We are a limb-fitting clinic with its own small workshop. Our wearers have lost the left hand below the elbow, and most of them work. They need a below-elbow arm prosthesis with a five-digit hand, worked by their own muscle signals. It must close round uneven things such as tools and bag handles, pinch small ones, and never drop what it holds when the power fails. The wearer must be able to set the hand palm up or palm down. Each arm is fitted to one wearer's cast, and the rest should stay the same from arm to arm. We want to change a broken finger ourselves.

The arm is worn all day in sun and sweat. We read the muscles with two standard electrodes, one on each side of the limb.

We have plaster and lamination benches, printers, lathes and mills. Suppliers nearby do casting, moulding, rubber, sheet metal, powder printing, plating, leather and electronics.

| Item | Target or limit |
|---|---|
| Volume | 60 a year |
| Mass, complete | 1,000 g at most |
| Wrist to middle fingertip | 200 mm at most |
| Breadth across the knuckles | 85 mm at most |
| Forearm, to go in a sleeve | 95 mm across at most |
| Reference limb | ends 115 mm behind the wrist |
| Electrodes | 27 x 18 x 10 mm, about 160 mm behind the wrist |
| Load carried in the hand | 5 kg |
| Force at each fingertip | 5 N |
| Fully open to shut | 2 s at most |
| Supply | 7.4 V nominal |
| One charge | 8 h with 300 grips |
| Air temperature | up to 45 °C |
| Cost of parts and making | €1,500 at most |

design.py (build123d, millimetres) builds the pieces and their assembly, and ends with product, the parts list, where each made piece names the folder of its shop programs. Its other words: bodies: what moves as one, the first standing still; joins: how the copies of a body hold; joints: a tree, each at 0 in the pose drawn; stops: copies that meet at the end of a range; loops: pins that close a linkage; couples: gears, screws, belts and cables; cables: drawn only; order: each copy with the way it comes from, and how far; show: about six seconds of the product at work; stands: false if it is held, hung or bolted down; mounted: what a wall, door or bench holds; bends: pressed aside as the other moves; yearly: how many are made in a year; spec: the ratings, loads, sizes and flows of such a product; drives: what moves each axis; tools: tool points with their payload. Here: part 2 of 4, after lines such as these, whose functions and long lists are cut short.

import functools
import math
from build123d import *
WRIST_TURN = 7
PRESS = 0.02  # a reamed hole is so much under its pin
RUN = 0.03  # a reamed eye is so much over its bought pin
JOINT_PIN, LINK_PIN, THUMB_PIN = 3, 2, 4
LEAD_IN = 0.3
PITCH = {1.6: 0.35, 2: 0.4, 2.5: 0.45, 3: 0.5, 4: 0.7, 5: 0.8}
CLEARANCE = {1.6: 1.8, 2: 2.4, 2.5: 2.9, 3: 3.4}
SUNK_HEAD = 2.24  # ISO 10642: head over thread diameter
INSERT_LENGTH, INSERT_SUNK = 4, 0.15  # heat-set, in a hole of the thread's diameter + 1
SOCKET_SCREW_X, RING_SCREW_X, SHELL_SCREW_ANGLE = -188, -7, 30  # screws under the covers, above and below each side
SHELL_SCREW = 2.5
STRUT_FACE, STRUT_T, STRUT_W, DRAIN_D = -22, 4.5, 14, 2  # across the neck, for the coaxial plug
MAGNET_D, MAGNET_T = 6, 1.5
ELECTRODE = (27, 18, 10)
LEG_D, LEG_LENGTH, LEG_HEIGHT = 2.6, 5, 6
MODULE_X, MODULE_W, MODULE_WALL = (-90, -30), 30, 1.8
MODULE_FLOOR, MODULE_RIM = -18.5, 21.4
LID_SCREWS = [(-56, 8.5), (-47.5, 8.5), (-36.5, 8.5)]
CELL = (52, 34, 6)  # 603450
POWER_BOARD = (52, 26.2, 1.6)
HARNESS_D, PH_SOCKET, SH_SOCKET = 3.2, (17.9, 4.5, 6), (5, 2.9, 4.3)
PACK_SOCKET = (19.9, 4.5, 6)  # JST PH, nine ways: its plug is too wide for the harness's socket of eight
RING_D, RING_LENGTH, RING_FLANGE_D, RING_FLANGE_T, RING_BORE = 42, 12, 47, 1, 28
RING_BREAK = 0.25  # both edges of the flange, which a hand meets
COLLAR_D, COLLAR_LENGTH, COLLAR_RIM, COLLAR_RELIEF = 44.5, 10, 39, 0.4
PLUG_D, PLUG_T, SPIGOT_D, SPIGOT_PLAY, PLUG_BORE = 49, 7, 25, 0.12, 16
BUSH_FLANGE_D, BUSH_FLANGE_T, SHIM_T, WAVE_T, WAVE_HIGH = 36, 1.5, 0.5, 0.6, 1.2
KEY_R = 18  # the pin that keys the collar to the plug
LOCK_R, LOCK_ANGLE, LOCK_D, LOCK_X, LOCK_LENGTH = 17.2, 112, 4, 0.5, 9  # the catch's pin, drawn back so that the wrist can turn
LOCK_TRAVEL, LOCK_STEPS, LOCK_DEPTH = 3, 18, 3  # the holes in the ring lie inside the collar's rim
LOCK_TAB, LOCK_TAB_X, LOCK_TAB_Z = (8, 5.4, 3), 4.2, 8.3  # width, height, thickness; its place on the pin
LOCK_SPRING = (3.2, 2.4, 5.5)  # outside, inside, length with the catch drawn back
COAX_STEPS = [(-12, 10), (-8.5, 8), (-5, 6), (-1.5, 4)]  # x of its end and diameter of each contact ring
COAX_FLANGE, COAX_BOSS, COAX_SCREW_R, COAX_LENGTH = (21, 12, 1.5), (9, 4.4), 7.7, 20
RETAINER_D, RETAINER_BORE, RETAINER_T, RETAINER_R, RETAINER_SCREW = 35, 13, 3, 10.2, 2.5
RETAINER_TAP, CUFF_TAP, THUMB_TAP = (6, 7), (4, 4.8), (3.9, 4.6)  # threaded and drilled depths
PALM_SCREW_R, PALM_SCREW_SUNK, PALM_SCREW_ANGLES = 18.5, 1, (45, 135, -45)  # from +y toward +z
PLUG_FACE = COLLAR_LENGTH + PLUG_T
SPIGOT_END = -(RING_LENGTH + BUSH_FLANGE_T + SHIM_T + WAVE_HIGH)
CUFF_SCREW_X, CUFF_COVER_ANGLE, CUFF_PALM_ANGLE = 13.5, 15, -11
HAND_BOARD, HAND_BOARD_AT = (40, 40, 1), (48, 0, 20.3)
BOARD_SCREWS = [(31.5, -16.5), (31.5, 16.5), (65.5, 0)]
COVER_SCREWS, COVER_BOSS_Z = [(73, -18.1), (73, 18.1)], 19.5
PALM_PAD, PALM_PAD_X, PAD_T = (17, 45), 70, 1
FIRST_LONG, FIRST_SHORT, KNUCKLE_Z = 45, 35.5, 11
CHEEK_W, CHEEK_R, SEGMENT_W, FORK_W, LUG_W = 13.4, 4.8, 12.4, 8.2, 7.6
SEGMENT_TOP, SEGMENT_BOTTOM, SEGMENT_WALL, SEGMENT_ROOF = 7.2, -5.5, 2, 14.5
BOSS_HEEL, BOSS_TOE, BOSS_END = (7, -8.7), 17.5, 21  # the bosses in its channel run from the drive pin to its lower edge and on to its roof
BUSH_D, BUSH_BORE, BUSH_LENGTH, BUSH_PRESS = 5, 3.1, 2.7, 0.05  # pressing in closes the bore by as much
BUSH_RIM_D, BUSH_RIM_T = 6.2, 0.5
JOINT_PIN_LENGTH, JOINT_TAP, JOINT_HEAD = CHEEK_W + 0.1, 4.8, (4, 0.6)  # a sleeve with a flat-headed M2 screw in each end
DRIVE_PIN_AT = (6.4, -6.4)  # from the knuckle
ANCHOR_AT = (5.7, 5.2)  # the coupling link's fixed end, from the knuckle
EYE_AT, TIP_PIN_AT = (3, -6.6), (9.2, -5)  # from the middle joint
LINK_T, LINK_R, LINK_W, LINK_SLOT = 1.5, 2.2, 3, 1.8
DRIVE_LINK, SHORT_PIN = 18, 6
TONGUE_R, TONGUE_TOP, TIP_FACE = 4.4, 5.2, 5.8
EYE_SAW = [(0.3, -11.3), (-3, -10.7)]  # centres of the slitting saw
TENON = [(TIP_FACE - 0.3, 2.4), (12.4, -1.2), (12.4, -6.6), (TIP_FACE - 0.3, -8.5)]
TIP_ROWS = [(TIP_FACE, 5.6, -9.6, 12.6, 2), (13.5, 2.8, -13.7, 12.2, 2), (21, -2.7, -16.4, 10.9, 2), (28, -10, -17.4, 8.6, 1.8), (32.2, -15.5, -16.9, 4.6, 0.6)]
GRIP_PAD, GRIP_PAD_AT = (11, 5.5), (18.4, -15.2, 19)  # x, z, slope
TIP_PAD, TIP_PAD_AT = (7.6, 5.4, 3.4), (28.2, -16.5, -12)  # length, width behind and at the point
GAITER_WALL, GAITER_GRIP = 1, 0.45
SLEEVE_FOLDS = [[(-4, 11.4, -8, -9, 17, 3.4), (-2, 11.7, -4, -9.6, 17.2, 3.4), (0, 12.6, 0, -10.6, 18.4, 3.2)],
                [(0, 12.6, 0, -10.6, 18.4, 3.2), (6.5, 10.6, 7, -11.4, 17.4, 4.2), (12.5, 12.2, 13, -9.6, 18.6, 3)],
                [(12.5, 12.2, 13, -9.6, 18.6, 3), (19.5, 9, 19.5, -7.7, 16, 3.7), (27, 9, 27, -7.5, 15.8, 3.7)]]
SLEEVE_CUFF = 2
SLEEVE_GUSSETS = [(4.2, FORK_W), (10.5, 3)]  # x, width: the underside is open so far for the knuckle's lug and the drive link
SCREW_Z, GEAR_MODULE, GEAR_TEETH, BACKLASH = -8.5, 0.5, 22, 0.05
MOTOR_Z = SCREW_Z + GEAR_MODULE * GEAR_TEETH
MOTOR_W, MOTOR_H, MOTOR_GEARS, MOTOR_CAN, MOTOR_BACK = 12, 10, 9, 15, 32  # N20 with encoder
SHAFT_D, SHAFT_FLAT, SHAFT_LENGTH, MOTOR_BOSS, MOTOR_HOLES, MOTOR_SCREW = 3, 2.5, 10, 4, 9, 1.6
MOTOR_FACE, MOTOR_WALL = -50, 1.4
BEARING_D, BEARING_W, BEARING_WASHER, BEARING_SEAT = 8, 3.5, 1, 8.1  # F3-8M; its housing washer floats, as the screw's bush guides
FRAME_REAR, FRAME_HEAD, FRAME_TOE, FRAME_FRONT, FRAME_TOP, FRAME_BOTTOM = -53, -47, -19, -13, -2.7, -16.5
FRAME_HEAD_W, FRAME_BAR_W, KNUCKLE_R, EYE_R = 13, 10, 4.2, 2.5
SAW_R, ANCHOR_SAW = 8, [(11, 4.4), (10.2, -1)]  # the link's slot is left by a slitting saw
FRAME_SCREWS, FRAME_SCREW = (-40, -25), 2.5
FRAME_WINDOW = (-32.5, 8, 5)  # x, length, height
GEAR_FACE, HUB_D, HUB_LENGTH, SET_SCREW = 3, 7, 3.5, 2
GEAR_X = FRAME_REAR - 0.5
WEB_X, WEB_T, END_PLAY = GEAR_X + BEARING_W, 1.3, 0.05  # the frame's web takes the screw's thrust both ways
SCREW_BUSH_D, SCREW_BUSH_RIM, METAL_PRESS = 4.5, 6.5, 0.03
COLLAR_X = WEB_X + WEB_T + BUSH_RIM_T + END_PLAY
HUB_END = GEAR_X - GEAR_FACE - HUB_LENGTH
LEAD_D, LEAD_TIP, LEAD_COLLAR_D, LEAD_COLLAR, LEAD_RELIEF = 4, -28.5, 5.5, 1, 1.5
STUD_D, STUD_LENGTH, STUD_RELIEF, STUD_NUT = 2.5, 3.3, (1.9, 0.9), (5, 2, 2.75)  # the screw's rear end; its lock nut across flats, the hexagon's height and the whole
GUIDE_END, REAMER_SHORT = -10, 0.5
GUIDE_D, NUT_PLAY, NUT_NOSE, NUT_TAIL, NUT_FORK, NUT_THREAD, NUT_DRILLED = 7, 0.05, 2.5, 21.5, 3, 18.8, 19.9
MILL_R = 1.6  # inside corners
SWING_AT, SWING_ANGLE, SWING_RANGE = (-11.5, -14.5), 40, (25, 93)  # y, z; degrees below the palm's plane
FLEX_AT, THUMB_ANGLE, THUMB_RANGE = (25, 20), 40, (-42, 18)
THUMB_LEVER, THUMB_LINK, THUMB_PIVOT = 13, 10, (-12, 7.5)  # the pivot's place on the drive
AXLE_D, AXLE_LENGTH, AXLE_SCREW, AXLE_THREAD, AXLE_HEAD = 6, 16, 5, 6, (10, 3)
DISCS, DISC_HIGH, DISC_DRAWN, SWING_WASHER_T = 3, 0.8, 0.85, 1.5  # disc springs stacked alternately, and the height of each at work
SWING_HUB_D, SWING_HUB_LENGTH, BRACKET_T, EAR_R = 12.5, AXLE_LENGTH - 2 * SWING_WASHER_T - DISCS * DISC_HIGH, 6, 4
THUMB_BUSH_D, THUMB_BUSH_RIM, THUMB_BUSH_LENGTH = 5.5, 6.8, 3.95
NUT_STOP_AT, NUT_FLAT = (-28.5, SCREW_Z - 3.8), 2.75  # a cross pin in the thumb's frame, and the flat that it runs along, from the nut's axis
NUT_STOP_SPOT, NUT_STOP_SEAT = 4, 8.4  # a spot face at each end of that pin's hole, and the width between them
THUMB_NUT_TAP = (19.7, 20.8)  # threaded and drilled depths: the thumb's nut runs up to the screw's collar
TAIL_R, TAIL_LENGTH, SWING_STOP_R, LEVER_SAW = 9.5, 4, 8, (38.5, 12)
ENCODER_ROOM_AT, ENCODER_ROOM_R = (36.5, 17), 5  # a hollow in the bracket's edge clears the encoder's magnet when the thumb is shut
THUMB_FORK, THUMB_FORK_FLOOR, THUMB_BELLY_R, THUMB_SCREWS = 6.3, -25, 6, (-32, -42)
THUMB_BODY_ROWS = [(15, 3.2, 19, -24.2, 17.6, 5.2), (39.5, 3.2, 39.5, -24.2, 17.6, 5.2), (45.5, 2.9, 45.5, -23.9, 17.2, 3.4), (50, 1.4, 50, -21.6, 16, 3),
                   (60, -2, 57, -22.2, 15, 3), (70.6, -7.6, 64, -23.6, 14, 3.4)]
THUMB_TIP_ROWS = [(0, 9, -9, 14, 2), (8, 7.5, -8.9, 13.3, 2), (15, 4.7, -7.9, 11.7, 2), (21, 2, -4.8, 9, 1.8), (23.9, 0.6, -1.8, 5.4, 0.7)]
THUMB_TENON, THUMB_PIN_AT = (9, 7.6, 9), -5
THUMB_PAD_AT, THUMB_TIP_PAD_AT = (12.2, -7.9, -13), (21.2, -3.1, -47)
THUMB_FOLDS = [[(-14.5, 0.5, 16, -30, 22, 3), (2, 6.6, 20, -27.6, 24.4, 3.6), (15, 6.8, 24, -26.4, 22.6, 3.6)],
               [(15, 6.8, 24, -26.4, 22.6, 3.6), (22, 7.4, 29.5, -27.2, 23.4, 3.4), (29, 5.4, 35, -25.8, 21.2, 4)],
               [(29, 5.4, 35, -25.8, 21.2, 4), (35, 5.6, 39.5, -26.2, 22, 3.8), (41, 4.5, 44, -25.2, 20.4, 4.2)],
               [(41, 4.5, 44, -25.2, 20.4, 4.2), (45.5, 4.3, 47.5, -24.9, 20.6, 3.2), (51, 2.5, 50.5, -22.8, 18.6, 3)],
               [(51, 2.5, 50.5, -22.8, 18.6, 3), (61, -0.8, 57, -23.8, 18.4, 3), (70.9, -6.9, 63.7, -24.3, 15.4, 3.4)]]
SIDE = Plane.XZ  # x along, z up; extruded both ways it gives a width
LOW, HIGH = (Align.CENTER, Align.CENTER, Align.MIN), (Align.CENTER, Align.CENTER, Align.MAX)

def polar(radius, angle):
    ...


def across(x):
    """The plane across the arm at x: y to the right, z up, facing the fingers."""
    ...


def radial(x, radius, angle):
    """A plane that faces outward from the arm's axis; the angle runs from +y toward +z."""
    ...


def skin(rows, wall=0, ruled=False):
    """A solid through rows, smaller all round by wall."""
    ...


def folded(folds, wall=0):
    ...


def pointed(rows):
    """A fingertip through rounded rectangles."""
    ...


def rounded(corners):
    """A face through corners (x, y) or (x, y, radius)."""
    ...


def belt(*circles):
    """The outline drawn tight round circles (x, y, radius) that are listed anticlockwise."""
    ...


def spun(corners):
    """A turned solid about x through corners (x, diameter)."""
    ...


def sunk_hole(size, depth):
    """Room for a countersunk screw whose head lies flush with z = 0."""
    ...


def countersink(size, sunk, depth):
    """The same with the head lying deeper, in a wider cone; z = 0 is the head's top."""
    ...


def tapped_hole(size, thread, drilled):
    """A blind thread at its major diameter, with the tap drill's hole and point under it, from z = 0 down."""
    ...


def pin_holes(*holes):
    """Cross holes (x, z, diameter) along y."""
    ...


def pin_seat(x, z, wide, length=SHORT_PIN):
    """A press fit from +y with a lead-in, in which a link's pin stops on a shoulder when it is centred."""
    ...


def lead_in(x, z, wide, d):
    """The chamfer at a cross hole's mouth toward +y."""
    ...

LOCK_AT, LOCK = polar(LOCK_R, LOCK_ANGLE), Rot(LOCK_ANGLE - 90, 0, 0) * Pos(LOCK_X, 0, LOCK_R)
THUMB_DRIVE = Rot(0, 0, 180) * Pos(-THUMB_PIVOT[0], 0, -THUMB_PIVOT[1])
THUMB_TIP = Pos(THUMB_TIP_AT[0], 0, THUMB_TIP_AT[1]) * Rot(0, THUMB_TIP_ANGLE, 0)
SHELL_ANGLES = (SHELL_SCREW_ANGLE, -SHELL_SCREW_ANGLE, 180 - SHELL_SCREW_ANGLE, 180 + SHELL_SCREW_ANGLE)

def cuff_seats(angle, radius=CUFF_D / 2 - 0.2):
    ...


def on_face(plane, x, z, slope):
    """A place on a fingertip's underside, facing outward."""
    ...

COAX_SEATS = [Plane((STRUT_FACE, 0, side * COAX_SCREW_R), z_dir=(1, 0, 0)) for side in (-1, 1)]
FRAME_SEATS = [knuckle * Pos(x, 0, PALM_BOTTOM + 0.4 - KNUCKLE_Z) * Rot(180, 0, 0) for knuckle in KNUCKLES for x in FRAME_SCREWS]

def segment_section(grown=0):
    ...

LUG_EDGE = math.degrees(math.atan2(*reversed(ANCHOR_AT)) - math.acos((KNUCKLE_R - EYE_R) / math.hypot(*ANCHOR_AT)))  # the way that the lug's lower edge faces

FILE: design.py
def first_segment(length):
    """A channel with a fork at each end; the coupling link crosses inside it."""
    inner = FORK_W / 2
    with BuildPart() as segment:
        extrude(across(4) * segment_section(), amount=length - 6.4)
        cuts = ([(0, 3), (SEGMENT_ROOF - 4, 3), (SEGMENT_ROOF, SEGMENT_TOP), (SEGMENT_ROOF, 9), (0, 9)],  # room for the knuckle's lug
                [(length - 9, SEGMENT_TOP), (length, SEGMENT_TOP - 1.4), (length, 9), (length - 9, 9)])
        for corners in cuts:
            extrude(SIDE * rounded(corners), amount=10, both=True, mode=Mode.SUBTRACT)
        scoop = [(length - 17.5, -9), (length - 17.5, SEGMENT_BOTTOM), (length - 12, -1, 5), (length, -2.4), (length, -9)]  # the tip folds in here
        extrude(SIDE * rounded(scoop), amount=10, both=True, mode=Mode.SUBTRACT)
        extrude(SIDE * belt((0, 0, CHEEK_R), (*DRIVE_PIN_AT, 3.1), (9, -1, 3.6)), amount=CHEEK_W / 2, both=True)
        extrude(SIDE * belt((length - 3.4, 0.2, 3.6), (length, 0, CHEEK_R)), amount=CHEEK_W / 2, both=True)
        roof = SEGMENT_TOP - SEGMENT_WALL
        with BuildSketch(across(-10)):
            with Locations((0, roof)):
                Rectangle(FORK_W, 20, align=(Align.CENTER, Align.MAX))
        extrude(amount=length + 20, mode=Mode.SUBTRACT)
        with Locations((SEGMENT_ROOF, 0, 0)):
            Box(30, FORK_W, 20, align=(Align.MAX, Align.CENTER, Align.MIN), mode=Mode.SUBTRACT)
        low, high = (tuple((Rot(0, 0, LUG_EDGE) * Pos(KNUCKLE_R + 0.02, along)).position)[:2] for along in (3, 6.5))
        with BuildSketch(SIDE.offset(LINK_SLOT / 2 + 0.1), SIDE.offset(-inner)):  # bosses that centre both links, stop the open finger on the lug, and carry the grip across the neck
            add(rounded([DRIVE_PIN_AT, BOSS_HEEL, (BOSS_TOE, SEGMENT_BOTTOM), (BOSS_END, roof), (SEGMENT_ROOF, roof), high, low]))
            with Locations(DRIVE_PIN_AT):
                Circle(2.4)
        extrude(amount=inner - LINK_SLOT / 2 - 0.1)
        for end, way in ((-CHEEK_R, 1), (length + CHEEK_R, -1)):  # the forks' lead-ins
            mouth = [(end, inner + 0.6), (end + way, inner), (end + way, -inner), (end, -inner - 0.6)]
            extrude(rounded(mouth), amount=CHEEK_R, both=True, mode=Mode.SUBTRACT)
        with BuildSketch(SIDE.offset(CHEEK_W / 2), SIDE.offset(-CHEEK_W / 2)):  # seats of the bushes' rims
            with Locations((0, 0), (length, 0)):
                Circle(BUSH_RIM_D / 2 + 0.1)
        extrude(amount=BUSH_RIM_T, both=True, mode=Mode.SUBTRACT)
        add(lead_in(*DRIVE_PIN_AT, CHEEK_W, LINK_PIN - PRESS), mode=Mode.SUBTRACT)
        add(pin_holes((0, 0, BUSH_D), (length, 0, BUSH_D), (*DRIVE_PIN_AT, LINK_PIN - PRESS)), mode=Mode.SUBTRACT)
    return segment.part


def make_first_segment():
    return first_segment(FIRST_LONG)


def make_short_segment():
    return first_segment(FIRST_SHORT)


def pad_recess(place):
    reach, r = (GRIP_PAD[0] - GRIP_PAD[1]) / 2, GRIP_PAD[1] / 2 + 0.2
    return Solid.extrude(place * belt((-reach, 0, r), (reach, 0, r)), Plane(place).z_dir * 4)


def tip_facet(place):
    """All that lies beyond the flat at a tip's point, which faces the opposite tip's in a pinch."""
    return Solid.make_box(20, 20, 4, Plane(place * Pos(-10, -10)))


def make_fingertip():
    (x0, top), (x1, nose), (_, chin), (_, bottom) = TENON
    with BuildPart() as tip:
        add(pointed(TIP_ROWS))
        extrude(SIDE * rounded([(x0, top + 0.4), (x1 + 0.3, nose), (x1 + 0.3, chin), (x0, bottom - 0.1)]), amount=LUG_W / 2 + 0.1, both=True, mode=Mode.SUBTRACT)
        add(pin_holes((*TIP_PIN_AT, LINK_PIN)), mode=Mode.SUBTRACT)
        add([pad_recess(on_face(Location(), *GRIP_PAD_AT)), tip_facet(on_face(Location(), *TIP_PAD_AT))], mode=Mode.SUBTRACT)
    return tip.part


def sleeve_room():
    """The inside of a finger's gaiter, which ends in a cuff that is stretched over the segment."""
    end = SLEEVE_FOLDS[-1][-1][0]
    loose = folded(SLEEVE_FOLDS, GAITER_WALL) & Solid.make_box(60, 40, 40, Plane((end - SLEEVE_CUFF - 60, -20, -20)))
    return (loose + Solid.extrude(across(end - SLEEVE_CUFF) * segment_section(-GAITER_GRIP), (SLEEVE_CUFF, 0, 0))).solid()


def make_finger_gaiter():
    with BuildPart() as gaiter:
        add(folded(SLEEVE_FOLDS))
        add(sleeve_room(), mode=Mode.SUBTRACT)
        with BuildSketch():
            for end, wide in SLEEVE_GUSSETS:
                with Locations((end, 0)):
                    RectangleRounded(30, wide, 1.2, align=(Align.MAX, Align.CENTER))
        extrude(amount=-15, mode=Mode.SUBTRACT)
    return gaiter.part


# ---------------------------------------------------------------- thumb
def make_thumb_body():
    """A sleeve over the thumb's drive, 1.5 thick at the least, with a socket for the tip."""
    screw, motor = SCREW_Z - THUMB_PIVOT[1], MOTOR_Z - THUMB_PIVOT[1]
    half, rear, teeth = FRAME_HEAD_W / 2 + 0.15, THUMB_PIVOT[0] - FRAME_REAR, THUMB_PIVOT[0] - GEAR_X + GEAR_FACE + 0.5
    long, wide, high = THUMB_TENON
    with BuildPart() as body:
        add(skin(THUMB_BODY_ROWS, ruled=True))
        with BuildSketch(across(0)):
            with Locations((0, (screw + motor) / 2)):
                SlotCenterToCenter(motor - screw, 2 * half - 0.5, rotation=90)
        extrude(amount=teeth, mode=Mode.SUBTRACT)
        belly = [(side * half, screw - half, THUMB_BELLY_R + 0.15) for side in (-1, 1)]
        for top, end in ((motor + MOTOR_H / 2 + 0.3, THUMB_PIVOT[0] - MOTOR_FACE + MOTOR_WALL + 0.2), (motor, rear)):  # the motor with its wall, and the bearing's block
            extrude(across(0) * rounded([*belly, (half, top, 0.7), (-half, top, 0.7)]), amount=end, mode=Mode.SUBTRACT)
        with BuildSketch(across(teeth)):
            with Locations((0, (screw + motor) / 2)):
                SlotCenterToCenter(motor - screw, HUB_D + 1, rotation=90)
        extrude(amount=HUB_LENGTH + 0.2, mode=Mode.SUBTRACT)
        with Locations(across(teeth) * Pos(0, screw)):
            Cylinder(HUB_D / 2, HUB_LENGTH + STUD_LENGTH + 0.2, align=LOW, mode=Mode.SUBTRACT)
        with Locations(*THUMB_SCREW_SEATS):
            add(sunk_hole(2, 3), mode=Mode.SUBTRACT)
        with Locations(THUMB_TIP):
            Box(2 * long + 0.6, wide + 0.2, high + 0.2, mode=Mode.SUBTRACT)
            Box(5, 30, 30, align=(Align.MIN, Align.CENTER, Align.CENTER), mode=Mode.SUBTRACT)
            add(pin_holes((THUMB_PIN_AT, 0, LINK_PIN)), mode=Mode.SUBTRACT)
    return body.part


THUMB_SCREW_SEATS = [THUMB_DRIVE * Pos(x, side * (FRAME_HEAD_W / 2 + 1.9), SCREW_Z + 4) * Rot(-90 * side, 0, 0) for x, side in zip(THUMB_SCREWS, (1, -1))]


def make_thumb_tip():
    long, wide, high = THUMB_TENON
    with BuildPart() as tip:
        Box(long, wide, high, align=(Align.MAX, Align.CENTER, Align.CENTER))
        chamfer(tip.faces().sort_by(Axis.X)[0].edges(), 0.6)
        add(pointed(THUMB_TIP_ROWS))
        add(pin_holes((THUMB_PIN_AT, 0, LINK_PIN - PRESS)), mode=Mode.SUBTRACT)
        add([pad_recess(on_face(Location(), *THUMB_PAD_AT)), tip_facet(on_face(Location(), *THUMB_TIP_PAD_AT))], mode=Mode.SUBTRACT)
    return tip.part


def toward_thumb_tip(start):
    return Solid.make_box(30, 60, 60, Plane(THUMB_TIP * Pos(start, -30, -30)))


def thumb_room():
    """The inside of the thumb's gaiter, which ends in a cuff that is stretched over the body."""
    loose = folded(THUMB_FOLDS, GAITER_WALL) - toward_thumb_tip(-2 * SLEEVE_CUFF)
    return (loose + (skin(THUMB_BODY_ROWS[-2:], GAITER_GRIP, ruled=True) & toward_thumb_tip(-2 * SLEEVE_CUFF))).solid()


def make_thumb_gaiter():
    with BuildPart() as gaiter:
        add(folded(THUMB_FOLDS))
        add(thumb_room(), mode=Mode.SUBTRACT)
        add(toward_thumb_tip(-0.3), mode=Mode.SUBTRACT)
    return gaiter.part


def make_grip_pad():
    with BuildPart() as pad:
        with BuildSketch():
            SlotOverall(*GRIP_PAD)
        extrude(amount=PAD_T)
    return pad.part


def make_tip_pad():
    """Tapers toward the tip's point, which is at -x."""
    long, behind, ahead = TIP_PAD
    with BuildPart() as pad:
        extrude(rounded([(long / 2, -behind / 2, 1), (long / 2, behind / 2, 1), (-long / 2, ahead / 2, 1), (-long / 2, -ahead / 2, 1)]), amount=PAD_T)
    return pad.part


def palm_pad_outline():
    with BuildSketch() as outline:
        RectangleRounded(*PALM_PAD, 3)
        screws = [(seat.position.X, seat.position.Y) for seat in FRAME_SEATS[3:6:2]] + COVER_SCREWS
        with Locations(*((x - PALM_PAD_X, y) for x, y in screws)):
            Circle(2.4, mode=Mode.SUBTRACT)
    return outline.sketch.face()


def make_palm_pad():
    """Its holes leave the screws in reach."""
    with BuildPart() as pad:
        extrude(palm_pad_outline(), amount=PAD_T)
    return pad.part


# ---------------------------------------------------------------- finger linkage
def tongue_outline():
    (face, top), nose, chin, (_, bottom) = TENON
    hub = belt((0, 0, TONGUE_R), (*EYE_AT, EYE_R))
    block = rounded([(-3.4, 2), (-1.8, TONGUE_TOP, 0.5), (face, TONGUE_TOP), (face, top, MILL_R), (*nose, 1), (*chin, 1), (face, bottom), (EYE_AT[0] + 0.5, EYE_AT[1] - EYE_R + 0.06)])
    return (hub + block).faces()[0]


def make_tongue():
    """Swings in the first segment's fork and carries the fingertip on its tenon; the coupling link's eye lies in its slot."""
    with BuildPart() as tongue:
        extrude(SIDE * tongue_outline(), amount=LUG_W / 2, both=True)
        extrude(SIDE * belt(*((*centre, SAW_R) for centre in EYE_SAW)), amount=LINK_SLOT / 2, both=True, mode=Mode.SUBTRACT)
        for hole in ((0, 0, JOINT_PIN), (*TIP_PIN_AT, LINK_PIN - PRESS)):
            add([*pin_holes(hole), lead_in(*hole[:2], LUG_W, hole[2])], mode=Mode.SUBTRACT)
        add(pin_seat(*EYE_AT, LUG_W), mode=Mode.SUBTRACT)
    return tongue.part


def link_outline(length, waist=LINK_W):
    with BuildSketch() as outline:
        if waist < 2 * LINK_R:
            Rectangle(length, waist, align=(Align.MIN, Align.CENTER))
            with Locations((0, 0), (length, 0)):
                Circle(LINK_R)
            fillet([v for v in outline.vertices() if abs(abs(v.Y) - waist / 2) < 0.01], 4)
        else:
            SlotCenterPoint((length / 2, 0), (length, 0), waist)
    return outline.sketch.face()


def link(length, waist=LINK_W):
    with BuildPart() as bar:
        extrude(link_outline(length, waist), amount=LINK_T)
        with Locations((0, 0), (length, 0)):
            Hole((LINK_PIN + RUN) / 2)
    return bar.part


def coupling_length(first):
    return math.dist(ANCHOR_AT, (first + EYE_AT[0], EYE_AT[1]))


def make_coupling_link():
    """Crosses from above the knuckle to under the middle joint, so that both curl together."""
    return link(coupling_length(FIRST_LONG))


def make_short_coupling_link():
    return link(coupling_length(FIRST_SHORT))


def make_thumb_link():
    return link(THUMB_LINK, 2 * LINK_R)


def make_drive_link():
    """Pulls the finger shut and pushes it open, so that the finger's stop is the nut's too."""
    return link(DRIVE_LINK, 2 * LINK_R)


def bush_outline(outside, bore, length, rim):
    """x and diameter from the end that goes in first to the rim."""
    return [(0, bore), (0, outside - 2 * LEAD_IN), (LEAD_IN, outside), (length - BUSH_RIM_T, outside), (length - BUSH_RIM_T, rim), (length, rim), (length, bore)]


def rimmed_bush(*sizes):
    with BuildPart() as bush:
        add(spun(bush_outline(*sizes)))
    return bush.part


PIVOT_BUSH = (BUSH_D + BUSH_PRESS, BUSH_BORE, BUSH_LENGTH, BUSH_RIM_D)
THUMB_BUSH = (THUMB_BUSH_D + METAL_PRESS, THUMB_PIN + RUN, THUMB_BUSH_LENGTH, THUMB_BUSH_RIM)
SCREW_BUSH = (SCREW_BUSH_D + METAL_PRESS, SHAFT_D + RUN, WEB_T + BUSH_RIM_T - 0.05, SCREW_BUSH_RIM)


def make_pivot_bush():
    """Pressed in from outside up to its rim; the joint screw's head keeps it there."""
    return rimmed_bush(*PIVOT_BUSH)


def make_thumb_bush():
    """One in each cheek of the thumb's fork, 9.5 apart: swinging the thumb by its tip loads them with 16 to 32 MPa."""
    return rimmed_bush(*THUMB_BUSH)


def make_screw_bush():
    """Guides the lead screw, and takes its collar's thrust when a digit is pushed open or knocked shut."""
    return rimmed_bush(*SCREW_BUSH)


def joint_pin_profile():
    d = JOINT_PIN - RUN
    return [(0, d - LEAD_IN), (LEAD_IN / 2, d), (JOINT_PIN_LENGTH - LEAD_IN / 2, d), (JOINT_PIN_LENGTH, d - LEAD_IN)]


def make_joint_pin():
    """Slides through bushes and lug; a screw seats on each end and leaves the fork free."""
    core, far = 2 - PITCH[2], JOINT_PIN_LENGTH - JOINT_TAP
    with BuildPart() as pin:
        add(spun([(JOINT_TAP, core), (JOINT_TAP, 2), (0, 2), *joint_pin_profile(), (JOINT_PIN_LENGTH, 2), (far, 2), (far, core)]))
    return pin.part


# ---------------------------------------------------------------- drives
def drive_head():
    """The frame's rear in side view: the bearing's block, and the wall that the motor is screwed to."""
    wall, top = MOTOR_FACE - MOTOR_WALL, MOTOR_Z + MOTOR_H / 2
    return [(MOTOR_FACE, FRAME_TOP), (MOTOR_FACE, top), (wall, top), (wall, FRAME_TOP), (FRAME_REAR, FRAME_TOP)]


def drive_bores():
    """The thrust bearing's seat behind the web, the nut's guide ahead of it, and the motor's slot and screw holes."""
    floor, drilled = WEB_X + WEB_T, GUIDE_D - 0.2
    bore = spun([(FRAME_REAR, 0), (FRAME_REAR, BEARING_D + 2 * LEAD_IN), (FRAME_REAR + LEAD_IN, BEARING_SEAT), (WEB_X, BEARING_SEAT), (WEB_X, SCREW_BUSH_D), (floor, SCREW_BUSH_D),
                 (floor, drilled), (floor + REAMER_SHORT, drilled), (floor + REAMER_SHORT, GUIDE_D), (GUIDE_END, GUIDE_D), (GUIDE_END, 0)])
    r, wall = MOTOR_BOSS / 2 + 0.1, across(MOTOR_FACE - MOTOR_WALL)
    return [Pos(0, 0, SCREW_Z) * bore, Solid.extrude(wall * belt((0, MOTOR_Z, r), (0, MOTOR_Z + MOTOR_H, r)), (MOTOR_WALL, 0, 0)),
            *(Solid.make_cylinder(CLEARANCE[MOTOR_SCREW] / 2, MOTOR_WALL, wall.shift_origin((MOTOR_FACE - MOTOR_WALL, side * MOTOR_HOLES / 2, MOTOR_Z))) for side in (-1, 1))]


def frame_outlines():
    """A finger frame's head, bar and knuckle lug in side view."""
    head = rounded([(FRAME_REAR, FRAME_BOTTOM), (FRAME_HEAD, FRAME_BOTTOM), (FRAME_HEAD, FRAME_TOP), *drive_head()])
    bar = rounded([(FRAME_REAR, FRAME_BOTTOM), (FRAME_TOE, FRAME_BOTTOM), (FRAME_FRONT, FRAME_TOP), (FRAME_REAR, FRAME_TOP)])
    ramp = MOTOR_FACE + MOTOR_BACK + 0.7
    neck = rounded([(FRAME_TOE - 2, FRAME_BOTTOM), (FRAME_TOE, FRAME_BOTTOM), (FRAME_FRONT - 0.2, FRAME_TOP - 0.46, MILL_R), (-6, FRAME_TOP - 0.46, 12), (0, -KNUCKLE_R), (0, 0),
                    (ANCHOR_AT[0] - 0.7, ANCHOR_AT[1] + EYE_R - 0.1), (ramp + 1.8, 2.5, 2), (ramp, FRAME_TOP, MILL_R), (FRAME_TOE - 2, FRAME_TOP)])
    return head, bar, (neck + belt((0, 0, KNUCKLE_R), (*ANCHOR_AT, EYE_R))).faces()[0]


def make_finger_frame():
    """Holds one finger's motor, screw and nut, and ends in its knuckle."""
    x, long, high = FRAME_WINDOW
    with BuildPart() as frame:
        for outline, wide in zip(frame_outlines(), (FRAME_HEAD_W, FRAME_BAR_W, LUG_W)):
            extrude(SIDE * outline, amount=wide / 2, both=True)
        add(drive_bores(), mode=Mode.SUBTRACT)
        with BuildSketch(SIDE):  # a window for grease
            with Locations((x, SCREW_Z)):
                SlotOverall(long, high)
        extrude(amount=FRAME_BAR_W, both=True, mode=Mode.SUBTRACT)
        extrude(SIDE * belt(*((*centre, SAW_R) for centre in ANCHOR_SAW)), amount=LINK_SLOT / 2, both=True, mode=Mode.SUBTRACT)
        add([*pin_holes((0, 0, JOINT_PIN)), lead_in(0, 0, LUG_W, JOINT_PIN), pin_seat(*ANCHOR_AT, LUG_W)], mode=Mode.SUBTRACT)
        with Locations(*((x, 0, FRAME_BOTTOM) for x in FRAME_SCREWS)):
            Cylinder(FRAME_SCREW / 2, SCREW_Z - FRAME_BOTTOM, align=LOW, mode=Mode.SUBTRACT)
    return frame.part


def thumb_frame_outline():
    (x, z), bottom, ramp = THUMB_PIVOT, SCREW_Z - FRAME_HEAD_W / 2, MOTOR_FACE + MOTOR_BACK + 0.7
    return rounded([(FRAME_REAR, bottom), (THUMB_FORK_FLOOR + 2, bottom, 2), (x - 2, SCREW_Z, 6), (x + EAR_R + 1, z + EAR_R, EAR_R - 0.5), (x - EAR_R, z + EAR_R, EAR_R - 0.5),
                    (ramp, FRAME_TOP, 2.5), *drive_head()])


def thumb_frame_section():
    half, top = FRAME_HEAD_W / 2, THUMB_PIVOT[1] + EAR_R
    return rounded([(-half, SCREW_Z - half, THUMB_BELLY_R), (half, SCREW_Z - half, THUMB_BELLY_R), (half, top), (-half, top)])

def make_thumb_frame():
    """The thumb's bone: the same drive as a finger's, ending in a fork on the swing bracket."""
    with BuildPart() as frame:
        extrude(SIDE * thumb_frame_outline(), amount=FRAME_HEAD_W / 2, both=True)
        extrude(across(FRAME_REAR) * thumb_frame_section(), amount=60, mode=Mode.INTERSECT)
        add(drive_bores(), mode=Mode.SUBTRACT)
        with Locations((THUMB_FORK_FLOOR, 0, 0)):
            Box(30, THUMB_FORK, 40, align=(Align.MIN, Align.CENTER, Align.CENTER), mode=Mode.SUBTRACT)
        add(pin_holes((*THUMB_PIVOT, THUMB_BUSH_D), (*NUT_STOP_AT, LINK_PIN - PRESS)), mode=Mode.SUBTRACT)
        with BuildSketch(SIDE.offset(FRAME_HEAD_W / 2), SIDE.offset(-FRAME_HEAD_W / 2)):  # drill and reamer enter and leave the round belly square
            with Locations(NUT_STOP_AT):
                Circle(NUT_STOP_SPOT / 2)
        extrude(amount=(FRAME_HEAD_W - NUT_STOP_SEAT) / 2, both=True, mode=Mode.SUBTRACT)
        mouth = lead_in(*THUMB_PIVOT, FRAME_HEAD_W, THUMB_BUSH_D)
        add([mouth, mouth.mirror(SIDE), lead_in(*NUT_STOP_AT, NUT_STOP_SEAT, LINK_PIN - PRESS)], mode=Mode.SUBTRACT)
        with Locations(*THUMB_FRAME_TAPS):
            add(tapped_hole(2, *THUMB_TAP), mode=Mode.SUBTRACT)
    return frame.part


THUMB_FRAME_TAPS = [Pos(x, side * FRAME_HEAD_W / 2, SCREW_Z + 4) * Rot(-90 * side, 0, 0) for x, side in zip(THUMB_SCREWS, (1, -1))]
LEVER_AT = tuple(a + b for a, b in zip(FLEX_AT, polar(THUMB_LEVER, THUMB_ANGLE - 90)))
HUB_X, WASHER_ROOM = PLUG_FACE + SWING_WASHER_T, SWING_HUB_D / 2 + 0.3


def bracket_outline():
    """The swing bracket's plate in side view: the ear that the thumb flexes on, and the lever that its link pulls."""
    with BuildSketch() as outline:
        add(belt((HUB_X + EAR_R, SWING_HUB_D / 2, EAR_R), (*LEVER_AT, EYE_R), (*FLEX_AT, EAR_R)))
        with Locations(ENCODER_ROOM_AT):
            Circle(ENCODER_ROOM_R, mode=Mode.SUBTRACT)
    return outline.sketch.face()


def bracket_section(below=0):
    """The bracket seen along its axle: the hub, the plate, and the stop tail as far as it reaches below."""
    with BuildSketch() as section:
        Circle(SWING_HUB_D / 2)
        with Locations((0, -below)):
            Rectangle(BRACKET_T, FLEX_AT[1] + EAR_R + below, align=(Align.CENTER, Align.MIN))
        fillet([v for v in section.vertices() if abs(abs(v.X) - BRACKET_T / 2) < 0.01 and abs(math.hypot(v.X, v.Y) - SWING_HUB_D / 2) < 0.01], MILL_R)
    return section.sketch.face()


def make_swing_bracket():
    """Turned by hand about its axle, from beside the index finger to opposite the middle one; friction keeps it there."""
    with BuildPart() as bracket:
        extrude(across(HUB_X) * bracket_section(), amount=SWING_HUB_LENGTH, dir=(1, 0, 0))
        extrude(across(HUB_X) * bracket_section(TAIL_R), amount=TAIL_LENGTH, dir=(1, 0, 0))
        with Locations((0, 0, SWING_HUB_D / 2 + 0.7)):
            Box(100, 30, 30, align=LOW, mode=Mode.SUBTRACT)
        extrude(SIDE * bracket_outline(), amount=BRACKET_T / 2, both=True)
        with Locations((HUB_X + SWING_HUB_LENGTH, 0, WASHER_ROOM)):
            Box(20, 20, 20, align=(Align.MIN, Align.CENTER, Align.MAX), mode=Mode.SUBTRACT)
        with BuildSketch(across(HUB_X)):
            Circle((AXLE_D + RUN) / 2)
        extrude(amount=SWING_HUB_LENGTH, mode=Mode.SUBTRACT)
        with Locations(across(HUB_X + SWING_HUB_LENGTH)):
            Cone(AXLE_D / 2, AXLE_D / 2 + 0.5, 0.5, align=HIGH, mode=Mode.SUBTRACT)
        with BuildSketch(SIDE):
            with Locations(LEVER_SAW):
                Circle(SAW_R)
        extrude(amount=LINK_SLOT / 2, both=True, mode=Mode.SUBTRACT)
        for hole in ((*FLEX_AT, THUMB_PIN - PRESS), (*LEVER_AT, LINK_PIN - PRESS)):
            add([*pin_holes(hole), lead_in(*hole[:2], BRACKET_T, hole[2])], mode=Mode.SUBTRACT)
    return bracket.part


def make_swing_washer():
    with BuildPart() as washer:
        with BuildSketch():
            Circle(SWING_HUB_D / 2)
            Circle(AXLE_D / 2 + 0.1, mode=Mode.SUBTRACT)
        extrude(amount=SWING_WASHER_T)
    return washer.part


def lead_screw_profile():
    """x and diameter from the gear's end to the tip: stud, relief, journal, collar, relief and thread."""
    end, collar, (neck, wide) = HUB_END - STUD_LENGTH, COLLAR_X, STUD_RELIEF
    relief, root = collar + LEAD_COLLAR, LEAD_D - 1
    return [(end, neck), (end + LEAD_IN, STUD_D), (HUB_END, STUD_D), (HUB_END, neck), (HUB_END + wide, neck), (HUB_END + wide, SHAFT_D), (collar, SHAFT_D), (collar, LEAD_COLLAR_D),
            (relief, LEAD_COLLAR_D), (relief, root), (relief + LEAD_RELIEF, root), (relief + LEAD_RELIEF, LEAD_D), (LEAD_TIP - 0.5, LEAD_D), (LEAD_TIP, root)]


FLAT_END = GEAR_X - GEAR_FACE + 0.3


def make_lead_screw():
    """M4 x 0.7: a lead angle of 3.6 degrees, so that it holds the grip with the power off. The lock nut on its stud sets the end play, and bears through the gear on the thrust bearing."""
    profile = lead_screw_profile()
    with BuildPart() as screw:
        add(spun([(profile[0][0], 0), *profile, (LEAD_TIP, 0)]))
        with Locations((FLAT_END, 0, SHAFT_D / 2 - SHAFT_FLAT)):  # the set screw's flat
            Box(10, 6, 2, align=(Align.MAX, Align.CENTER, Align.MAX), mode=Mode.SUBTRACT)
    return screw.part


def nut_profile():
    d = GUIDE_D - NUT_PLAY
    return [(-NUT_TAIL, d - 2 * LEAD_IN), (LEAD_IN - NUT_TAIL, d), (NUT_NOSE - LEAD_IN, d), (NUT_NOSE, d - 2 * LEAD_IN)]


def nut_pin_x(end, link):
    """Where a nut's pin lies along its drive when the link's other eye is at end."""
    return end[0] - math.sqrt(link ** 2 - (end[1] - SCREW_Z) ** 2)


def thumb_anchor(flex=0):
    """The bracket's lever, seen from the thumb's drive."""
    return tuple(a + b for a, b in zip(THUMB_PIVOT, polar(THUMB_LEVER, -90 - flex)))


NUT_STOP_REACH = math.sqrt((LINK_PIN / 2) ** 2 - (SCREW_Z - NUT_STOP_AT[1] - (GUIDE_D - NUT_PLAY) / 2) ** 2)
NUT_FLAT_END = NUT_STOP_AT[0] - NUT_STOP_REACH - nut_pin_x(thumb_anchor(THUMB_RANGE[0]), THUMB_LINK)


def push_rod(thread, drilled, flat=False):
    """A push rod with a thread behind and a fork for the link in front; its origin is the link's pin."""
    with BuildPart() as nut:
        add(spun([(-NUT_TAIL, 0), *nut_profile(), (NUT_NOSE, 0)]))
        with Locations(Plane((-NUT_TAIL, 0, 0), z_dir=(-1, 0, 0))):
            add(tapped_hole(LEAD_D, thread, drilled), mode=Mode.SUBTRACT)
        with Locations((-NUT_FORK, 0, 0)):
            Box(10, LINK_SLOT, 10, align=(Align.MIN, Align.CENTER, Align.CENTER), mode=Mode.SUBTRACT)
        add(pin_holes((0, 0, LINK_PIN - PRESS)), mode=Mode.SUBTRACT)
        if flat:
            with Locations((NUT_FLAT_END, 0, -NUT_FLAT)):
                Box(NUT_TAIL, GUIDE_D, 2, align=(Align.MIN, Align.CENTER, Align.MAX), mode=Mode.SUBTRACT)
    return nut.part


def make_drive_nut():
    return push_rod(NUT_THREAD, NUT_DRILLED)


def make_thumb_nut():
    """The end of its flat meets a cross pin when the thumb is open, with 4 of thread still engaged."""
    return push_rod(*THUMB_NUT_TAP, flat=True)


def gear_outline():
    """Involute teeth at 20 degrees, one of them centred on +x."""
    pitch = GEAR_MODULE * GEAR_TEETH / 2
    base, tip, root = pitch * math.cos(math.radians(20)), pitch + GEAR_MODULE, pitch - 1.25 * GEAR_MODULE
    involute = lambda r: math.degrees(math.tan(math.acos(base / r)) - math.acos(base / r))
    half = lambda r: 90 / GEAR_TEETH - math.degrees(BACKLASH / 2 / pitch) + involute(pitch) - involute(max(r, base))
    edges = []
    for middle in (k * 360 / GEAR_TEETH for k in range(GEAR_TEETH)):
        up, down = ([polar(r, middle + side * half(r)) for r in (root, (base + pitch) / 2, tip)] for side in (-1, 1))
        onward = polar(root, middle + 360 / GEAR_TEETH - half(root))
        edges += [Edge.make_three_point_arc(*up), Edge.make_line(up[2], down[2]), Edge.make_three_point_arc(*reversed(down)), Edge.make_line(down[0], onward)]
    return Face(Wire(edges))


def make_spur_gear():
    with BuildPart() as gear:
        extrude(Rot(0, 0, 90) * gear_outline(), amount=GEAR_FACE, dir=(0, 0, 1))
        Cylinder(HUB_D / 2, GEAR_FACE + HUB_LENGTH, align=LOW)
        Hole(SHAFT_D / 2)
        with Locations(SET_SCREW_WAY):
            Cylinder(SET_SCREW / 2, HUB_D, align=LOW, mode=Mode.SUBTRACT)
    return gear.part


SET_SCREW_WAY = Pos(0, 0, GEAR_FACE + HUB_LENGTH / 2) * Rot(-90, 0, 0)


def make_gear_motor():
    end = -MOTOR_GEARS - MOTOR_CAN
    with BuildPart() as motor:
        Box(MOTOR_W, MOTOR_H, 2, align=HIGH)  # front plate
        with Locations((0, 0, 1 - MOTOR_GEARS)):
            Box(MOTOR_W, MOTOR_H, 1, align=HIGH)
        with Locations((MOTOR_W / 2 - 1.1, 1.1 - MOTOR_H / 2, -0.5), (1.1 - MOTOR_W / 2, MOTOR_H / 2 - 1.1, -0.5)):
            Cylinder(1, MOTOR_GEARS - 1, align=HIGH)  # posts between the plates
        with Locations((-1.8, -1.8, 0.8 - MOTOR_GEARS)):
            Cylinder(2.9, 3.2, align=LOW)  # a middle gear
        Cylinder(MOTOR_BOSS / 2, 0.8, align=LOW)
        Cylinder(SHAFT_D / 2 + 0.03, 4, mode=Mode.SUBTRACT)
        with GridLocations(MOTOR_HOLES, 0, 2, 1):
            Cylinder(MOTOR_SCREW / 2, 4, mode=Mode.SUBTRACT)
        with BuildSketch(Plane.XY.offset(-MOTOR_GEARS)):
            Circle(MOTOR_W / 2)
            Rectangle(MOTOR_W + 1, MOTOR_H, mode=Mode.INTERSECT)
        extrude(amount=-MOTOR_CAN)
        with Locations((0, 0, end)):
            Cylinder(2.5, 2, align=HIGH)  # rear bearing
        with Locations((0, 0, end - 2)):
            Box(MOTOR_W, MOTOR_H, 1, align=HIGH)  # the encoder's board
            Cylinder(0.5, 4, align=HIGH)
        with Locations((0, 0, -MOTOR_BACK)):
            Cylinder(3.8, 3, align=LOW)  # its magnet
    return motor.part


def make_motor_shaft():
    with BuildPart() as shaft:
        with Locations((0, 0, -4.5)):
            Cylinder(SHAFT_D / 2, SHAFT_LENGTH + 4.5, align=LOW)
            Cylinder(3.4, 2.3, align=LOW)  # the last gear
        with Locations((0, SHAFT_FLAT - SHAFT_D / 2, 1)):
            Box(SHAFT_D, SHAFT_D, SHAFT_LENGTH, align=(Align.CENTER, Align.MIN, Align.MIN), mode=Mode.SUBTRACT)
    return shaft.part


def ring(outside, bore, high):
    with BuildPart() as part:
        Cylinder(outside / 2, high, align=LOW)
        Hole(bore / 2)
    return part.part


def make_bearing_inner_ring():
    """The thrust bearing's shaft washer."""
    return ring(BEARING_D - 0.2, SHAFT_D, BEARING_WASHER)


def make_bearing_outer_ring():
    """Its housing washer, with the caged balls on it as a ring."""
    with BuildPart() as outer:
        Cylinder(BEARING_D / 2, BEARING_WASHER, align=LOW)
        Cylinder(BEARING_D / 2 - 0.4, BEARING_W - BEARING_WASHER - END_PLAY, align=LOW)
        Hole(SHAFT_D / 2 + 0.1)
    return outer.part


def make_stud_nut():
    """Its nylon insert keeps it where it is set."""
    flats, hexagon, high = STUD_NUT
    bore, r = STUD_D / 2, flats / 2
    with BuildPart() as nut:
        with BuildSketch():
            RegularPolygon(r, 6, major_radius=False)
        extrude(amount=high)
        with BuildSketch(Plane.XZ):
            Polygon((bore, 0), (r, 0), (r + 0.5, 0.4), (r + 0.5, hexagon - 0.4), (r, hexagon), (r - 0.15, hexagon), (r - 0.5, high), (bore, high), align=None)
        revolve(axis=Axis.Z, mode=Mode.INTERSECT)
    return nut.part


# ---------------------------------------------------------------- wrist
def ring_profile():
    """x and diameter along the wrist ring's outside, from the elbow's end."""
    broken = RING_FLANGE_D - 2 * RING_BREAK
    return [(-RING_LENGTH, RING_D - 1.2), (-RING_LENGTH + 0.6, RING_D), (-RING_FLANGE_T, RING_D),
            (-RING_FLANGE_T, broken), (RING_BREAK - RING_FLANGE_T, RING_FLANGE_D), (-RING_BREAK, RING_FLANGE_D), (0, broken)]


def make_wrist_ring():
    """Fixed in the forearm; only its bright flange shows. With its four screws out, the hand pulls off the coaxial plug."""
    with BuildPart() as wrist_ring:
        add(spun([(LEAD_IN - RING_LENGTH, RING_BORE), (-RING_LENGTH, RING_BORE + 2 * LEAD_IN), *ring_profile(), (0, RING_BORE)]))
        with Locations(*(radial(RING_SCREW_X, RING_BORE / 2 - 1, a) for a in SHELL_ANGLES)):
            Cylinder(SHELL_SCREW / 2, 10, align=LOW, mode=Mode.SUBTRACT)
        with BuildSketch(across(0)):  # the catch's holes
            with Locations(*(polar(LOCK_R, LOCK_ANGLE - WRIST_TURN + k * 360 / LOCK_STEPS) for k in range(LOCK_STEPS))):
                Circle(LOCK_D / 2 + 0.1)
        extrude(amount=-LOCK_DEPTH, mode=Mode.SUBTRACT)
    return wrist_ring.part


def bush_profile():
    seat = RING_BORE + BUSH_PRESS
    return [(-RING_LENGTH - BUSH_FLANGE_T, BUSH_FLANGE_D), (-RING_LENGTH, BUSH_FLANGE_D), (-RING_LENGTH, seat), (-1.5, seat), (-1, seat - 0.6)]


def make_wrist_bush():
    """The wrist's bearing."""
    profile = bush_profile()
    with BuildPart() as bush:
        add(spun([(profile[0][0], SPIGOT_D), *profile, (profile[-1][0], SPIGOT_D + 2 * LEAD_IN), (profile[-1][0] - LEAD_IN, SPIGOT_D)]))
    return bush.part


def collar_profile():
    return [(COLLAR_RELIEF, SPIGOT_D), (COLLAR_RELIEF, COLLAR_RIM), (0, COLLAR_RIM), (0, COLLAR_D - 0.6), (0.3, COLLAR_D), (COLLAR_LENGTH, COLLAR_D),
            (COLLAR_LENGTH, SPIGOT_D + 0.8), (COLLAR_LENGTH - 0.4, SPIGOT_D)]


def make_wrist_collar():
    """Turns with the hand and rubs on the ring's flange with its rim."""
    with BuildPart() as collar:
        add(spun(collar_profile()))
        with Locations(across(0) * Pos(0, KEY_R)):
            Cylinder((LINK_PIN + RUN) / 2, 3 * COLLAR_LENGTH, mode=Mode.SUBTRACT)
        with Locations(across(0) * Pos(*LOCK_AT)):
            Cylinder(LOCK_D / 2 + 0.05, 3 * COLLAR_LENGTH, mode=Mode.SUBTRACT)
        with Locations(LOCK * Pos(LOCK_TAB_X - LOCK_TRAVEL - 0.1, 0, 0)):  # the catch's stem slides in a slot that the plug shuts
            Box(COLLAR_LENGTH, 3, 10, align=(Align.MIN, Align.CENTER, Align.MIN), mode=Mode.SUBTRACT)
    return collar.part


def make_wrist_catch():
    """Locks the hand to the wrist ring; the wearer's thumb draws it back by its tab."""
    wide, high, thick = LOCK_TAB
    with BuildPart() as catch:
        add(spun([(0, 0), (0, LOCK_D - 2 * LEAD_IN), (LEAD_IN, LOCK_D), (LOCK_LENGTH, LOCK_D), (LOCK_LENGTH, 0)]))
        with Locations((LOCK_TAB_X, 0, 0)):
            Box(thick, 2.8, LOCK_TAB_Z, align=(Align.MIN, Align.CENTER, Align.MIN))
        with BuildSketch(across(LOCK_TAB_X)):
            with Locations((0, LOCK_TAB_Z)):
                RectangleRounded(wide, high, 1)
        extrude(amount=thick)
    return catch.part


def make_catch_spring():
    """Drawn as the tube that its coils fill."""
    return ring(*LOCK_SPRING)


def plug_profile():
    spigot = SPIGOT_D - SPIGOT_PLAY
    return [(SPIGOT_END, spigot - 1), (SPIGOT_END + 0.5, spigot), (COLLAR_LENGTH, spigot), (COLLAR_LENGTH, PLUG_D), (PLUG_FACE - 0.5, PLUG_D), (PLUG_FACE, PLUG_D - 1)]


def swing_stop(angle):
    return tuple(a + b for a, b in zip(SWING_AT, polar(SWING_STOP_R, angle)))


TAIL_ANGLE = math.degrees(math.asin((BRACKET_T + LINK_PIN) / 2 / SWING_STOP_R))
SWING_STOPS = [swing_stop(SWING_RANGE[0] - TAIL_ANGLE), swing_stop(SWING_RANGE[1] + TAIL_ANGLE)]
PALM_SCREW_SEATS = [Plane((COLLAR_LENGTH + PALM_SCREW_SUNK, *polar(PALM_SCREW_R, a)), z_dir=(-1, 0, 0)) for a in PALM_SCREW_ANGLES]
RETAINER_TAPS = [Plane((SPIGOT_END, *polar(RETAINER_R, a)), z_dir=(-1, 0, 0)) for a in (90, 210, 330)]
CUFF_TAPS = cuff_seats(CUFF_COVER_ANGLE, PLUG_D / 2) + cuff_seats(CUFF_PALM_ANGLE, PLUG_D / 2)


def make_wrist_plug():
    """The hand's base: palm, back cover and thumb are screwed to its flange, and the coaxial socket lies in its bore."""
    with BuildPart() as plug:
        add(spun([(SPIGOT_END, PLUG_BORE), *plug_profile(), (PLUG_FACE, PLUG_BORE)]))
        with BuildSketch(across(COLLAR_LENGTH)):
            with Locations((0, KEY_R), *SWING_STOPS):
                Circle((LINK_PIN - PRESS) / 2)
            with Locations(SWING_AT):
                Circle(AXLE_SCREW / 2)
        extrude(amount=PLUG_T, mode=Mode.SUBTRACT)
        with Locations(*PALM_SCREW_SEATS):
            add(countersink(3, PALM_SCREW_SUNK, PLUG_T), mode=Mode.SUBTRACT)
        with BuildSketch(across(COLLAR_LENGTH)):  # room for the catch's spring
            with Locations(LOCK_AT):
                Circle(LOCK_SPRING[0] / 2 + 0.2)
        extrude(amount=LOCK_X + LOCK_LENGTH + LOCK_SPRING[2] - COLLAR_LENGTH, mode=Mode.SUBTRACT)
        with Locations(*RETAINER_TAPS):
            add(tapped_hole(RETAINER_SCREW, *RETAINER_TAP), mode=Mode.SUBTRACT)
        with Locations(*CUFF_TAPS):
            add(tapped_hole(2, *CUFF_TAP), mode=Mode.SUBTRACT)
    return plug.part


def retainer_profile():
    """The rim, then the bore, whose edges lead the coaxial plug in."""
    rear = SPIGOT_END - RETAINER_T
    return [(rear, RETAINER_D - 1), (rear + 0.5, RETAINER_D), (SPIGOT_END, RETAINER_D),
            (SPIGOT_END, RETAINER_BORE + 1), (SPIGOT_END - 0.5, RETAINER_BORE), (rear + 0.5, RETAINER_BORE), (rear, RETAINER_BORE + 1)]


def make_wrist_retainer():
    """Screwed hard on the plug's end, it sets the wave spring's height and keeps the coaxial socket in."""
    with BuildPart() as retainer:
        add(spun(retainer_profile()))
        with Locations(*(tap.offset(RETAINER_T) for tap in RETAINER_TAPS)):
            add(sunk_hole(RETAINER_SCREW, RETAINER_T), mode=Mode.SUBTRACT)
    return retainer.part


def coax_stem(start, play=0):
    """x and diameter along the contact rings."""
    starts = [start, *(end + play for end, _ in COAX_STEPS)]
    return [(x, d + play) for first, (end, d) in zip(starts, COAX_STEPS) for x in (first, end + play)]


def make_coaxial_plug():
    """Fixed in the forearm."""
    (long, wide, thick), (boss, deep) = COAX_FLANGE, COAX_BOSS
    with BuildPart() as plug:
        add(spun([(STRUT_FACE - deep, 0), (STRUT_FACE - deep, boss), (STRUT_FACE, boss), *coax_stem(STRUT_FACE), (COAX_STEPS[-1][0], 0)]))
        with BuildSketch(across(STRUT_FACE)):
            SlotOverall(long, wide, rotation=90)
        extrude(amount=thick)
        with Locations(*(seat.offset(thick) for seat in COAX_SEATS)):
            add(sunk_hole(2, thick), mode=Mode.SUBTRACT)
    return plug.part


def make_coaxial_socket():
    """Turns with the hand."""
    stem, d, end = coax_stem(SPIGOT_END + 0.8, 0.3), PLUG_BORE - 0.1, SPIGOT_END + COAX_LENGTH
    with BuildPart() as socket:
        add(spun([(SPIGOT_END, stem[0][1] + 1.6), *stem, (stem[-1][0], 0), (end, 0), (end, d - 1), (end - 0.5, d), (SPIGOT_END, d)]))
    return socket.part


def make_wrist_shim():
    return ring(RETAINER_D, SPIGOT_D, SHIM_T)


def make_wave_spring():
    """2.1 high when free."""
    wave = (WAVE_HIGH + 0.2 - WAVE_T) / 2
    rims = [Edge.make_spline([(*polar(d / 2, a), wave * (1 + math.cos(math.radians(3 * a))) - 0.1) for a in range(0, 360, 10)], periodic=True) for d in (SPIGOT_D + 0.3, RETAINER_D)]
    with BuildPart() as spring:
        extrude(Face.make_surface_from_curves(*rims), amount=WAVE_T, dir=(0, 0, 1))
    return spring.part


def make_disc_spring():
    """DIN 2093 A 12.5: 1 high when free, 0.8 under the axle's head, with 600 N."""
    with BuildPart() as disc:
        with BuildSketch(Plane.XZ):
            Polygon((6.25, 0), (6.25, 0.7), (3.1, DISC_DRAWN), (3.1, DISC_DRAWN - 0.7), align=None)
        revolve(axis=Axis.Z)
    return disc.part


def make_thumb_axle():
    with BuildPart() as axle:
        Cylinder(AXLE_SCREW / 2, AXLE_THREAD, align=HIGH)
        Cylinder(AXLE_D / 2, AXLE_LENGTH, align=LOW)
        with Locations((0, 0, AXLE_LENGTH)):
            Cylinder(AXLE_HEAD[0] / 2, AXLE_HEAD[1], align=LOW)
        with BuildSketch(Plane.XY.offset(AXLE_LENGTH + AXLE_HEAD[1])):
            RegularPolygon(1.5, 6, major_radius=False)
        extrude(amount=-2.2, mode=Mode.SUBTRACT)
    return axle.part


# ---------------------------------------------------------------- electrics
def board_outline(size, holes):
    with BuildPart() as board:
        with BuildSketch():
            RectangleRounded(*size[:2], 1)
            with Locations(*holes):
                Circle(1.1, mode=Mode.SUBTRACT)
        extrude(amount=size[2])
    return board.part


POWER_BOARD_AT = (sum(MODULE_X) / 2, 0, MODULE_RIM)


def make_hand_board():
    """Controller, motor bridges and their current limits."""
    return board_outline(HAND_BOARD, [(x - HAND_BOARD_AT[0], y) for x, y in BOARD_SCREWS])


def make_power_board():
    """Fuse, main switch, balancing charger, lamp and battery test."""
    return board_outline(POWER_BOARD, [(x - POWER_BOARD_AT[0], y) for x, y in LID_SCREWS])


def make_cell():
    """Stands on its edge."""
    long, high, thick = CELL
    with BuildPart() as cell:
        with Locations((2.25, 0, high / 2)):
            Box(long - 4.5, thick, high)
        fillet(cell.edges().filter_by(Axis.X), 0.3 * thick)
        with Locations((2.25 - long / 2, 0, high / 2)):
            Box(4.5, 3.6, high - 1.5)
    return cell.part


def make_electrode():
    """Three contacts on the skin's side, the amplifier's gain screw on the other, and a soft leg at each end."""
    long, wide, thick = ELECTRODE
    with BuildPart() as electrode:
        with BuildSketch():
            RectangleRounded(long, wide, 3)
        extrude(amount=thick)
        chamfer(electrode.faces().sort_by(Axis.Z)[-1].edges(), 1)
        with Locations((0, 0, thick)):
            Cylinder(1.5, 1.6, mode=Mode.SUBTRACT)
        with GridLocations(9, 0, 3, 1):
            Box(5, 12, 0.4, align=HIGH)
        with BuildSketch(across(0)):
            with Locations((0, LEG_HEIGHT)):
                Circle(LEG_D / 2)
        extrude(amount=long / 2 + LEG_LENGTH, both=True)
    return electrode.part


def mated(long, wide, high, plug):
    """An upright board socket with its keyed plug in it."""
    with BuildPart() as socket:
        Box(long, wide, high, align=LOW)
        with Locations((0, 0, high)):
            Box(long - 1.2, wide - 1, plug, align=LOW)
            with Locations((0, wide / 2 - 0.5, 0)):
                Box(long / 3, 1, plug / 2, align=LOW)  # the key
    return socket.part


def lying(long, wide, high):
    """A board socket that opens toward +x, with its keyed plug in it."""
    with BuildPart() as socket:
        Box(long, wide, high, align=LOW)
        with Locations((long / 2, 0, high / 2)):
            Box(2, wide - 1, high - 0.7, align=(Align.MIN, Align.CENTER, Align.CENTER))
    return socket.part


def make_motor_socket():
    return lying(4.3, 8, 2.9)


def make_hand_socket():
    return lying(6, 12.8, 2)


def make_harness_socket():
    return mated(*PH_SOCKET, 2)


def make_pack_socket():
    return mated(*PACK_SOCKET, 2)


def make_electrode_socket():
    return mated(*SH_SOCKET, 2)


def make_main_switch():
    with BuildPart() as body:
        Box(4.4, 8.6, 4.5, align=LOW)
        with Locations((0, 0, 3)):
            Box(1.7, 4.1, 2, align=LOW, mode=Mode.SUBTRACT)
    return body.part


def make_switch_lever():
    with BuildPart() as lever:
        with Locations((0, -1, 3.05)):
            Box(1.5, 2, 6.45, align=LOW)
    return lever.part


def make_push_switch():
    with BuildPart() as body:
        Box(6, 6, 3.5, align=LOW)
        with GridLocations(0, 4.5, 1, 2):
            Box(9, 0.7, 0.3, align=LOW)
        with Locations((0, 0, 3.5)):
            Cylinder(1.85, 2.6, mode=Mode.SUBTRACT)
    return body.part


def make_push_button():
    with BuildPart() as button:
        with Locations((0, 0, 2.7)):
            Cylinder(1.75, 4.3, align=LOW)
        chamfer(button.faces().sort_by(Axis.Z)[-1].edges(), 0.3)
    return button.part


def make_charge_socket():
    """Takes a 3.5 x 1.35 barrel plug from above."""
    with BuildPart() as socket:
        Box(6.6, 6.6, 5.2, align=LOW)
        Cylinder(3, 10.2, align=LOW)
        with BuildSketch(Plane.XY.offset(10.2)):
            Circle(1.95)
            Circle(0.65, mode=Mode.SUBTRACT)
        extrude(amount=-8.5, mode=Mode.SUBTRACT)
    return socket.part


def make_lamp():
    with BuildPart() as lamp:
        Cylinder(1.9, 1.8, align=LOW)
        Cylinder(1.5, 6.2, align=LOW)
        fillet(lamp.faces().sort_by(Axis.Z)[-1].edges(), 1.3)
    return lamp.part


# ---------------------------------------------------------------- standard fasteners
def keyed(corners, key, depth):
    """A screw through corners (radius, z), with a hexagon socket in its top."""
    top = max(z for _, z in corners)
    with BuildPart() as screw:
        with BuildSketch(Plane.XZ):
            Polygon(*corners, align=None)
        revolve(axis=Axis.Z)
        with BuildSketch(Plane.XY.offset(top)):
            RegularPolygon(key / 2, 6, major_radius=False)
        extrude(amount=-depth, mode=Mode.SUBTRACT)
    return screw.part


def shank(size, length):
    return [(0, -length), (size / 2 - 0.6 * PITCH[size], -length), (size / 2, 0.6 * PITCH[size] - length)]


def sunk_screw(size, length):
    head = SUNK_HEAD * size / 2
    return keyed([*shank(size, length), (size / 2, size / 2 - head), (head, 0), (0, 0)], {2: 1.3, 2.5: 1.5, 3: 2}[size], 0.44 * size)


def cap_screw(size, length):
    head = {1.6: 1.5, 2: 1.9}[size]
    return keyed([*shank(size, length), (size / 2, 0), (head, 0), (head, 0.9 * size), (head - 0.1 * size, size), (0, size)], 1.5, 0.55 * size)


def dowel(d, length):
    with BuildPart() as pin:
        Cylinder(d / 2, length, align=LOW)
        chamfer(pin.edges().filter_by(GeomType.CIRCLE), 0.1 * d)
    return pin.part


def insert(size):
    with BuildPart() as body:
        Cylinder((size + 1) / 2, INSERT_LENGTH, align=HIGH)
        Hole(size / 2)
    return body.part


def make_magnet():
    with BuildPart() as magnet:
        Cylinder(MAGNET_D / 2, MAGNET_T, align=LOW)
        chamfer(magnet.edges().filter_by(GeomType.CIRCLE), 0.15)
    return magnet.part


def make_set_screw():
    return keyed([*shank(SET_SCREW, 2.5), (SET_SCREW / 2, 0), (0, 0)], 0.9, 0.8)


def make_motor_screw():
    return cap_screw(MOTOR_SCREW, 3)


def make_cover_screw():
    return cap_screw(2, 30)


def make_lid_screw():
    return cap_screw(2, 10)


def make_board_screw():
    return cap_screw(2, 5)


def make_cuff_screw():
    return sunk_screw(2, 6)


def make_thumb_screw():
    return sunk_screw(2, 5)


def make_plug_screw():
    return sunk_screw(2, 5)
